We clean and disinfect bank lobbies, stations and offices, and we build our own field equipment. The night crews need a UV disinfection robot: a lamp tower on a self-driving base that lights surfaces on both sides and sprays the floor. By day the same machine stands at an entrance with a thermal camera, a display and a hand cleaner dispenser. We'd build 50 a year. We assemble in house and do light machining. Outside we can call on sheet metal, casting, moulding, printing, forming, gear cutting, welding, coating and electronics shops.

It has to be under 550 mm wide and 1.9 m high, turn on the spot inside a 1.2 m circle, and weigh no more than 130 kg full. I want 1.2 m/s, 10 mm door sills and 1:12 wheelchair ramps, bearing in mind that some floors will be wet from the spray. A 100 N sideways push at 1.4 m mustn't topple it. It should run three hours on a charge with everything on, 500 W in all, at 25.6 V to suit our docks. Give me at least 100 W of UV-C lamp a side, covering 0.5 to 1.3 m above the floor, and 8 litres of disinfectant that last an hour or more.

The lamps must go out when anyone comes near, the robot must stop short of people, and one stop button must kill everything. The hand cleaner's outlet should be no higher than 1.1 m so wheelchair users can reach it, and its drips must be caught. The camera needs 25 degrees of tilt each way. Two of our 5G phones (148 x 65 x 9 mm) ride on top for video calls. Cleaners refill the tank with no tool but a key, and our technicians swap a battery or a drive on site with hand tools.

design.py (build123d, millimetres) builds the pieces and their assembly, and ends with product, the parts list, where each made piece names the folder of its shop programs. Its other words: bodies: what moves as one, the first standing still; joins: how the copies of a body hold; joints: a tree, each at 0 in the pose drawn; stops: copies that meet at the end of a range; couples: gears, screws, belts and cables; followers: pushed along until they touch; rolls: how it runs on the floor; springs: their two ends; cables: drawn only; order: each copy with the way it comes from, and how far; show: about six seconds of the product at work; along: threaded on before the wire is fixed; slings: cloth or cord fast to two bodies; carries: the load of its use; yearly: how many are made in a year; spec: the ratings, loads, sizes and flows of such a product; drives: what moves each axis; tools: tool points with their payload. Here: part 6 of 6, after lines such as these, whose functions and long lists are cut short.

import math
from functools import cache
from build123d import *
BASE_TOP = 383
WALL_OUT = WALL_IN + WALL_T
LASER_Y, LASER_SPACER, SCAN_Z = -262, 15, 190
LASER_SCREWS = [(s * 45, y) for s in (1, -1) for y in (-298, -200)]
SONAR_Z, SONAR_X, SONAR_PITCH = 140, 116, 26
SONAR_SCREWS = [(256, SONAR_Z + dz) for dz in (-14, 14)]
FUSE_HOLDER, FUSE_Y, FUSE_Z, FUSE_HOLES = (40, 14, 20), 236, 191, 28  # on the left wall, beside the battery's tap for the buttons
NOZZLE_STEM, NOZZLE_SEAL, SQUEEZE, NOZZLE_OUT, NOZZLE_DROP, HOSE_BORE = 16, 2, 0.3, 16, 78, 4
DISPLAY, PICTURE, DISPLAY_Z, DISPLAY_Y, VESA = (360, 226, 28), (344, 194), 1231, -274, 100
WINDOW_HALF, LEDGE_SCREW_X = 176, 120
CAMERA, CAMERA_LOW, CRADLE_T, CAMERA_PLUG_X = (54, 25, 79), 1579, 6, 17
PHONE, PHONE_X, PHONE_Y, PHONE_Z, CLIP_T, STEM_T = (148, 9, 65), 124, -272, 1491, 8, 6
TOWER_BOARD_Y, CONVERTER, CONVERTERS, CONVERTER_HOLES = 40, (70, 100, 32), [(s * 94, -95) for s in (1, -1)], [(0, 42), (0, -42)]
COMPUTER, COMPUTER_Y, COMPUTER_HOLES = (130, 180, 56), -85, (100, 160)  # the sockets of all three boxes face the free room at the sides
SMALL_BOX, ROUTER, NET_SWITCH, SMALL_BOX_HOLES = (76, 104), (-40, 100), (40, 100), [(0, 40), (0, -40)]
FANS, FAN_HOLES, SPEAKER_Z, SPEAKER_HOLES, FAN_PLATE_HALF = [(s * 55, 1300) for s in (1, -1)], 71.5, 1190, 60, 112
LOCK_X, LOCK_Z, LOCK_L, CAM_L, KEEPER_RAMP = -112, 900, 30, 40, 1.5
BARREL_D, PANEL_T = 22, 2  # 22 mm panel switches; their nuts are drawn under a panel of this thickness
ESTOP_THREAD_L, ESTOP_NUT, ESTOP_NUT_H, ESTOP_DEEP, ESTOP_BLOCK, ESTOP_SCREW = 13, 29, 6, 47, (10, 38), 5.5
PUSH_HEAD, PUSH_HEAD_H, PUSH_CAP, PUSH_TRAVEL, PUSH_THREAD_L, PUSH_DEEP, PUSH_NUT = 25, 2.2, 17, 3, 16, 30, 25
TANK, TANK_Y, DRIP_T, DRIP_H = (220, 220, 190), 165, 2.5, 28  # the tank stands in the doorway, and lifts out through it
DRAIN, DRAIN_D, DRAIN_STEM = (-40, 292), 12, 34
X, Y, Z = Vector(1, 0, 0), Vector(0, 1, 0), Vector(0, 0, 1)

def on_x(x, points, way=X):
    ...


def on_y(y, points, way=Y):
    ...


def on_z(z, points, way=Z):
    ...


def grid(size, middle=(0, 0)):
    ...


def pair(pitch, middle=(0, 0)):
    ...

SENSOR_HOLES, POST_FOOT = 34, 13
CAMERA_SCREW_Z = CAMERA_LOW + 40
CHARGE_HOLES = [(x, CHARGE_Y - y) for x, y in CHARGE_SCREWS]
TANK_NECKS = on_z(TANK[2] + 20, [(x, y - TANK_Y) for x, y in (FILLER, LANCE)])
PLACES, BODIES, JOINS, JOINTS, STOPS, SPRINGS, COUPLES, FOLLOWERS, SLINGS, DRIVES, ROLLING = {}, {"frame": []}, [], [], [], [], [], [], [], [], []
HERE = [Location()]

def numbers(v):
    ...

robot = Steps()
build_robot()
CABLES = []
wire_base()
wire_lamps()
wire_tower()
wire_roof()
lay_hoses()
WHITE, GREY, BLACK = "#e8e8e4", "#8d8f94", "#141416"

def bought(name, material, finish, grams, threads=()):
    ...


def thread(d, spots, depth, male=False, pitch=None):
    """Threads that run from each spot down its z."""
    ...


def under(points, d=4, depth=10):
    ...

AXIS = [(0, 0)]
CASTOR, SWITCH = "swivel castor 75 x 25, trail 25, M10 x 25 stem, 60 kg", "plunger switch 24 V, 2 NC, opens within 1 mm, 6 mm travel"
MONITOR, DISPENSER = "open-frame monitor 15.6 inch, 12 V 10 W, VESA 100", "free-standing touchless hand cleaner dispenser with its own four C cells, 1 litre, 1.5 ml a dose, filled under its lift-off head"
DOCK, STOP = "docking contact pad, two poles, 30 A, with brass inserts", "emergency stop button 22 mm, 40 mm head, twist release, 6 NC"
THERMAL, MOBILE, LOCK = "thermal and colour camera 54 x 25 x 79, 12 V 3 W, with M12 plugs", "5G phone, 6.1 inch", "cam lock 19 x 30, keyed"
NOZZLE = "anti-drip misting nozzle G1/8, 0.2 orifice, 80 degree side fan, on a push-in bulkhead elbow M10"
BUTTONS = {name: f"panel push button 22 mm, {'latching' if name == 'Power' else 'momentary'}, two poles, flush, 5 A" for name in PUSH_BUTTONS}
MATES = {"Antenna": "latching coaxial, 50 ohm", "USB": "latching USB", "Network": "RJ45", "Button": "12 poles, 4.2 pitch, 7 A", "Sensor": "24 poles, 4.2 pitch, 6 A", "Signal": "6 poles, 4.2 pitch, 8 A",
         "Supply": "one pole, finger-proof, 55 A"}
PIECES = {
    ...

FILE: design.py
    "Base controller": bought("navigation and safety controller with gyroscope, two safety relays of two NO contacts each and USB, 24 V 25 W", "aluminium", "aluminium", 1200),
    "Servo drive": bought("brushless servo drive 24 V, 10 A, 20 A peak, with separate logic supply", "aluminium", "#30343a paint", 350),
    "Contactor": bought("sealed DC contactor 50 A with terminal boots, coil 24 V 3 W", "PBT-GF30 V0", "black plastic", 200, under(pair(32))),
    "Fuse holder": bought("screw-down fuse holder with cap and mini blade fuse 2 A 32 V", "PA6", "black plastic", 14, under(pair(FUSE_HOLES))),
    **{f"{kind} socket": bought(f"snap-in panel socket, keyed, {mate}", "PA6", "black plastic", 8) for kind, mate in MATES.items()},
    **{f"{kind} plug": bought(f"cable plug, keyed, {mate}", "PA6", "grey plastic", 6) for kind, mate in MATES.items()},
    "Loom clip": bought("self-adhesive flat cable clip 28 x 6", "PA6", "white plastic", 2),
    "Edge strip": bought("clip-on edge guard for 1.5 sheet, 155 long", "PA6", "black plastic", 2),
    "Service port": bought("RJ45 keystone jack", "PC", "black plastic", 8),
    "Safety laser": bought("safety laser scanner, 270 degrees, PL d, 24 V 5 W", "aluminium", f"{BLACK} paint", 1300, under([(x, y - LASER_Y) for x, y in LASER_SCREWS], 5, 12)),
    "Low laser": bought("laser scanner 50 x 50 x 60, 24 V 3 W", "PC", f"{BLACK} plastic", 130, under(pair(36))),
    "Sonar pair": bought("ultrasonic sensor pair, 2 m, 12 V", "ABS", f"{BLACK} plastic", 60, thread(4, on_x(WALL_OUT - SONAR_X, [(y, z - SONAR_Z) for y, z in SONAR_SCREWS], -X), 10)),
    "Bumper switch": bought(SWITCH, "PBT-GF30", "black plastic", 18, under(pair(20), 4, 6)),
    "Switch plunger": bought(SWITCH, "acetal (POM)", "red plastic", 1),
    "Charging pad": bought(DOCK, "PA6", "black plastic", 80, under(CHARGE_HOLES)),
    "Charging contact": bought(DOCK, "copper", "copper", 27),
    "UV tube": bought("UV-C tube T8 30 W, G13, 894.6 mm", "glass", "#eef4ff plastic", 135),
    "Lamp holder": bought("push-in lamp holder G13, UV-proof, with a contact clip for each pin", "PBT-GF30 V0", "white plastic", 12),
    "Ballast": bought("electronic ballast 24 V DC for two 30 W T8 tubes", "aluminium", "aluminium", 330),
    "Display": bought(MONITOR, "steel DC01", f"{BLACK} paint", 1700, under(grid((VESA, VESA))) + [t for s in (1, -1) for t in thread(4, on_y(s * DISPLAY[1] / 2, pair(2 * LEDGE_SCREW_X, (0, DISPLAY[2] / 2)), Y * s), 8)]),
    "Display glass": bought(MONITOR, "glass", "#4a3fb0 plastic", 170),
    "Dispenser body": bought(DISPENSER, "ABS", f"{BLACK} plastic", 900),
    "Dispenser head": bought(DISPENSER, "ABS", f"{WHITE} plastic", 350),
    "Dispenser spout": bought(DISPENSER, "PP", "white plastic", 4),
    "Thermal camera": bought(THERMAL, "aluminium", f"{BLACK} paint", 120, thread(6.35, on_y(0, [(0, CAMERA_SCREW_Z - CAMERA_LOW)]), 8, pitch=1.27)),
    "Camera window": bought(THERMAL, "aluminium", "aluminium", 2),
    "Camera plug": bought(THERMAL, "brass", "nickel", 15),
    "Plug boot": bought(THERMAL, "PVC", "black plastic", 4),
    "Ferrite sleeve": bought("snap-on ferrite sleeve 16 x 38 for a 5 cable", "ferrite in PA6", "black plastic", 20),
    "Phone": bought(MOBILE, "aluminium", f"{BLACK} paint", 150),
    "Phone clip": bought("spring clip for a phone 58 to 85 wide, 1/4-20", "ABS", f"{BLACK} plastic", 24, thread(6.35, on_z(0, AXIS, -Z), CLIP_T - 0.5, pitch=1.27)),
    "Phone glass": bought(MOBILE, "glass", "#8088b0 plastic", 16),
    "Antenna": bought("rod antenna 270 mm with SMA bulkhead jack", "ABS", f"{BLACK} plastic", 40, thread(6.35, HERE, 11, True, 0.706)),
    "Antenna nut": bought("SMA bulkhead nut 1/4-36", "brass", "brass", 0.4, thread(6.35, on_z(2, AXIS), 2, pitch=0.706)),
    "Motion sensor": bought("passive infrared motion sensor, 24 V, NC contact that opens for 2 s", "ABS", f"{BLACK} plastic", 45, under(pair(SENSOR_HOLES))),
    "Bay sensor": bought("passive infrared motion sensor, 24 V, NC contact that opens for 2 s, 170 x 90 degrees, UV-proof silicon lens", "aluminium", "aluminium", 22),
    "Stop body": bought(STOP, "PA6", "black plastic", 14, thread(BARREL_D, on_z(-0.5, AXIS), ESTOP_THREAD_L - 0.5, True, 1.5)),
    "Stop head": bought(STOP, "PA6", "red plastic", 14),
    "Stop nut": bought(STOP, "PA6", "grey plastic", 4, thread(BARREL_D, on_z(-PANEL_T, AXIS), ESTOP_NUT_H, pitch=1.5)),
    "Stop contacts": bought(STOP, "PA6", "grey plastic", 39),
    **{f"{name} button": bought(unit, "stainless steel 304", "stainless steel", 28.8, thread(BARREL_D, HERE, PUSH_THREAD_L, True, 1)) for name, unit in BUTTONS.items()},
    **{f"{name} cap": bought(unit, "stainless steel 304", "stainless steel", 4.8) for name, unit in BUTTONS.items()},
    **{f"{name} nut": bought(unit, "nickel brass", "nickel", 5, thread(BARREL_D, on_z(-PANEL_T, AXIS), 3, pitch=1)) for name, unit in BUTTONS.items()},
    "Computer": bought("fanless vision computer, 19 V 45 W", "aluminium", "#30343a paint", 1900, under(grid(COMPUTER_HOLES))),
    "Router": bought("5G router, 12 V 8 W", "aluminium", "aluminium", 380, under(SMALL_BOX_HOLES)),
    "Network switch": bought("network switch, 5 ports, 12 V 3 W", "steel DC01", "#23406e paint", 240, under(SMALL_BOX_HOLES)),
    "Converter": bought("DC converter 24 V to 12 or 19 V, 100 W", "aluminium", "aluminium", 320, under(CONVERTER_HOLES)),
    "Fan": bought("axial fan 80 x 25, 24 V 2 W", "PBT-GF30", "black plastic", 80),
    "Fan guard": bought("wire finger guard 80 x 80", "mild steel", "chrome", 16),
    "Speaker": bought("USB speaker with amplifier, 5 V 3 W", "ABS", "black plastic", 180, under(pair(SPEAKER_HOLES))),
    "Lock barrel": bought(LOCK, "zinc", "chrome", 28, thread(19, HERE, LOCK_L - 1, True, 1)),
    "Lock plug": bought(LOCK, "zinc", "chrome", 25, thread(4, on_z(-LOCK_L - 1.9, AXIS, -Z), 9.9)),
    "Lock cam": bought("straight cam 40 for a cam lock", "mild steel", "zinc steel", 11),
    "Lock nut": bought("thin nut M19 x 1 for a cam lock", "mild steel", "zinc steel", 3, thread(19, on_z(3, AXIS), 3, pitch=1)),
    "Tank": bought("canister 8 litres, two necks 50", "HDPE", "#e4e8e0 plastic", 770, thread(50, TANK_NECKS, 16, True, 4)),
    "Filler cap": bought("vented screw cap 50", "PP", "#23406e plastic", 20, thread(50, HERE, 16, pitch=4)),
    "Tank cap": bought("screw cap 50 with suction lance, strainer and float switch", "PP", "#23406e plastic", 90, thread(50, HERE, 16, pitch=4)),
    "Pump": bought("diaphragm pump 24 V 30 W, with 6 bar bypass valve and push-in ports, on a rubber foot", "PP", "black plastic", 750),
    "Spray valve": bought("solenoid valve 24 V 5 W, normally closed, with two push-in outlets for 6 x 4 hose", "PP", "black plastic", 130),
    "Nozzle": bought(NOZZLE, "stainless steel 316", "blackened steel", 52, thread(10, HERE, NOZZLE_STEM, True, 1)),
    "Nozzle tip": bought(NOZZLE, "stainless steel 316", "blackened steel", 3),
    "Pan seal": bought("sealing washer 4 x 12 x 1.5", "rubber EPDM", "black rubber", 0.2),
    "Hose grommet": bought("push-in sealing grommet for a 6 hose in a 10 hole", "rubber EPDM", "black rubber", 1),
    "Drain outlet": bought("tank outlet M12 with sealing flange and 8 hose tail", "PP", "white plastic", 2, thread(DRAIN_D, HERE, 16, True, 1.5)),
    "Drain nut": bought("back nut M12 x 1.5", "PA6", "white plastic", 1, thread(DRAIN_D, on_z(5, AXIS), 5, pitch=1.5)),
    "Nozzle nut": bought("thin nut M10 x 1 for a bulkhead fitting", "stainless steel 316", "stainless steel", 2, thread(10, on_z(4, AXIS), 4, pitch=1)),
    "Nozzle washer": bought("sealing washer 10 x 16 x 2", "rubber EPDM", "black rubber", 0.4),
}

product = {
    "name": "UV disinfection robot",
    "yearly": 50,
    "pieces": PIECES,
    "bodies": BODIES,
    "joins": JOINS,
    "joints": JOINTS,
    "stops": STOPS,
    "couples": COUPLES,
    "followers": FOLLOWERS,
    "springs": SPRINGS,
    "slings": SLINGS,
    "drives": DRIVES,
    "tools": [{"on": "Drip pan-1", "at": [0, TANK_Y, BASE_TOP + DRIP_T], "payload_kg": 8}],
    "rolls": {"along": [0, -1, 0], "wheels": ROLLING},
    "carries": [{"on": ["Tank-1"], "newtons": 80}, {"on": ["Drip tray-1"], "newtons": 10}],
    # Rails
    #   Battery bus, 25.6 V, 50 A fuse: battery -> contactor -> input plugs of power board and lamp board; red and black 7 leads.
    #     The docking pad charges the battery through a pair of leads of its own.
    #   Buttons, 25.6 V, 2 A fuse in the holder at the battery's tap, ahead of the contactor: through the power button and a fifth NC contact of the stop button to the contactor's coil (0.1 A), and through
    #     the release button to the brakes alone (0.8 A). With a flat battery the nuts on the lifting studs raise the wheels.
    #     The fifth contact's two wires run in the yellow lead to the buttons plug, and a bridge behind that socket joins them to the power button's.
    #   Stop loop, 25.6 V, 3 A fuse on each board: through two NC contacts of the stop button, yellow leads, to two self-holding relays. The emergency stop
    #     latches: drives, lamps, pump and valve stay dead and the brakes closed until the start button is pressed, which has a pole for each board.
    #   Guards, behind that latch; they cut the same outputs.
    #     Base: the controller brakes the robot, with 9 N m a wheel at most, and opens its two safety relays; it closes them and drives on when the laser's field and the bumper have been clear for 2 s.
    #     Tower: any of the four motion sensors cuts at once; the lamp board arms again once the start button has been pressed and 30 s have then passed without movement, and the computer then gives the command to light.
    #   Power board: two switched outputs, each a 20 A fuse and two 30 A relays in series with precharge -> the servo drives (9 A rated each, 18 A for a second or two);
    #     two transistor outputs -> the brakes (0.4 A each); a steady output of 5 A -> the base controller (1.6 A with its sensors and the drives' logic).
    #   Lamp board: two banks, each two 16 A relays in series -> two ballasts, each on a 5 A fuse (2.7 A); two transistor outputs -> pump (1.3 A) and valve (0.2 A);
    #     three steady outputs of 5 A -> the 19 V converter, the 12 V converter and the two fans.
    #   19 V, 5 A: first converter -> computer.   12 V, 8 A: second converter -> display, camera, router, network switch. The dispenser has its own cells.
    #   12 V, 2 A: base controller -> sonars and light boards.   5 V: servo drives -> encoders and Hall sensors; computer's USB -> phones and speaker.
    # Drivers and inputs
    #   Wheel motors with Hall sensors: their servo drive, orange loop.   Encoders: their servo drive, grey loop.   Brakes: power board, black loop.
    #   Servo drives: CAN and logic supply from the base controller, grey.   Power board's control plug: USB from the base controller, grey; its start plug: start button, grey;
    #     its two guard plugs: the controller's two safety relays, yellow.
    #   Safety laser, low laser and service port: base controller, blue.   Sonars, bumper switches, light boards, battery data: base controller, grey.
    #     The laser's field, which grows with the speed, stops the robot short of a person; the bumper backs it up at docking speed.
    #   Tubes: their ballast, a white lead to each holder.   Motion sensors and bay sensors: one on each motion plug of the lamp board, yellow.
    #   Pump, valve and fans: lamp board, black.   Lamp board's control plug: USB from the computer; its start plug: start button; its level plug: the tank's float switch; all grey.
    #   Display, camera, phones and speaker: computer, black.   Base controller, computer and router: network switch, blue.   Antennas: router, coaxial.
    # Harness: three looms. The roof's plugs into the fan plate and the base's into the two foot panels, all behind the service door.
    "cables": CABLES,
    "order": robot.steps,
    "show": [{"light": True, "seconds": 0.5}, {"move": {"roll": 700}, "seconds": 2.5}, {"move": {"camera tilt": 20}, "seconds": 1}, {"move": {"roll": 0, "camera tilt": 0}, "seconds": 2.5}],
    # The mass is an estimate: 72 kg of base and 55 kg of tower, less 9 kg of liquids.
    "spec": {"grams": 118000, "volts": 25.6, "watts": 500, "run_hours": 3, "size": [500, None, 1690],
             "flows": [{"of": "water", "bar": 6, "in": numbers((nozzle * Pos(0, 0, 1 - NOZZLE_STEM)).position), "out": numbers((nozzle * Pos(NOZZLE_DROP - 4, 0, NOZZLE_OUT)).position)} for nozzle in PLACES["Nozzle"]]},
}
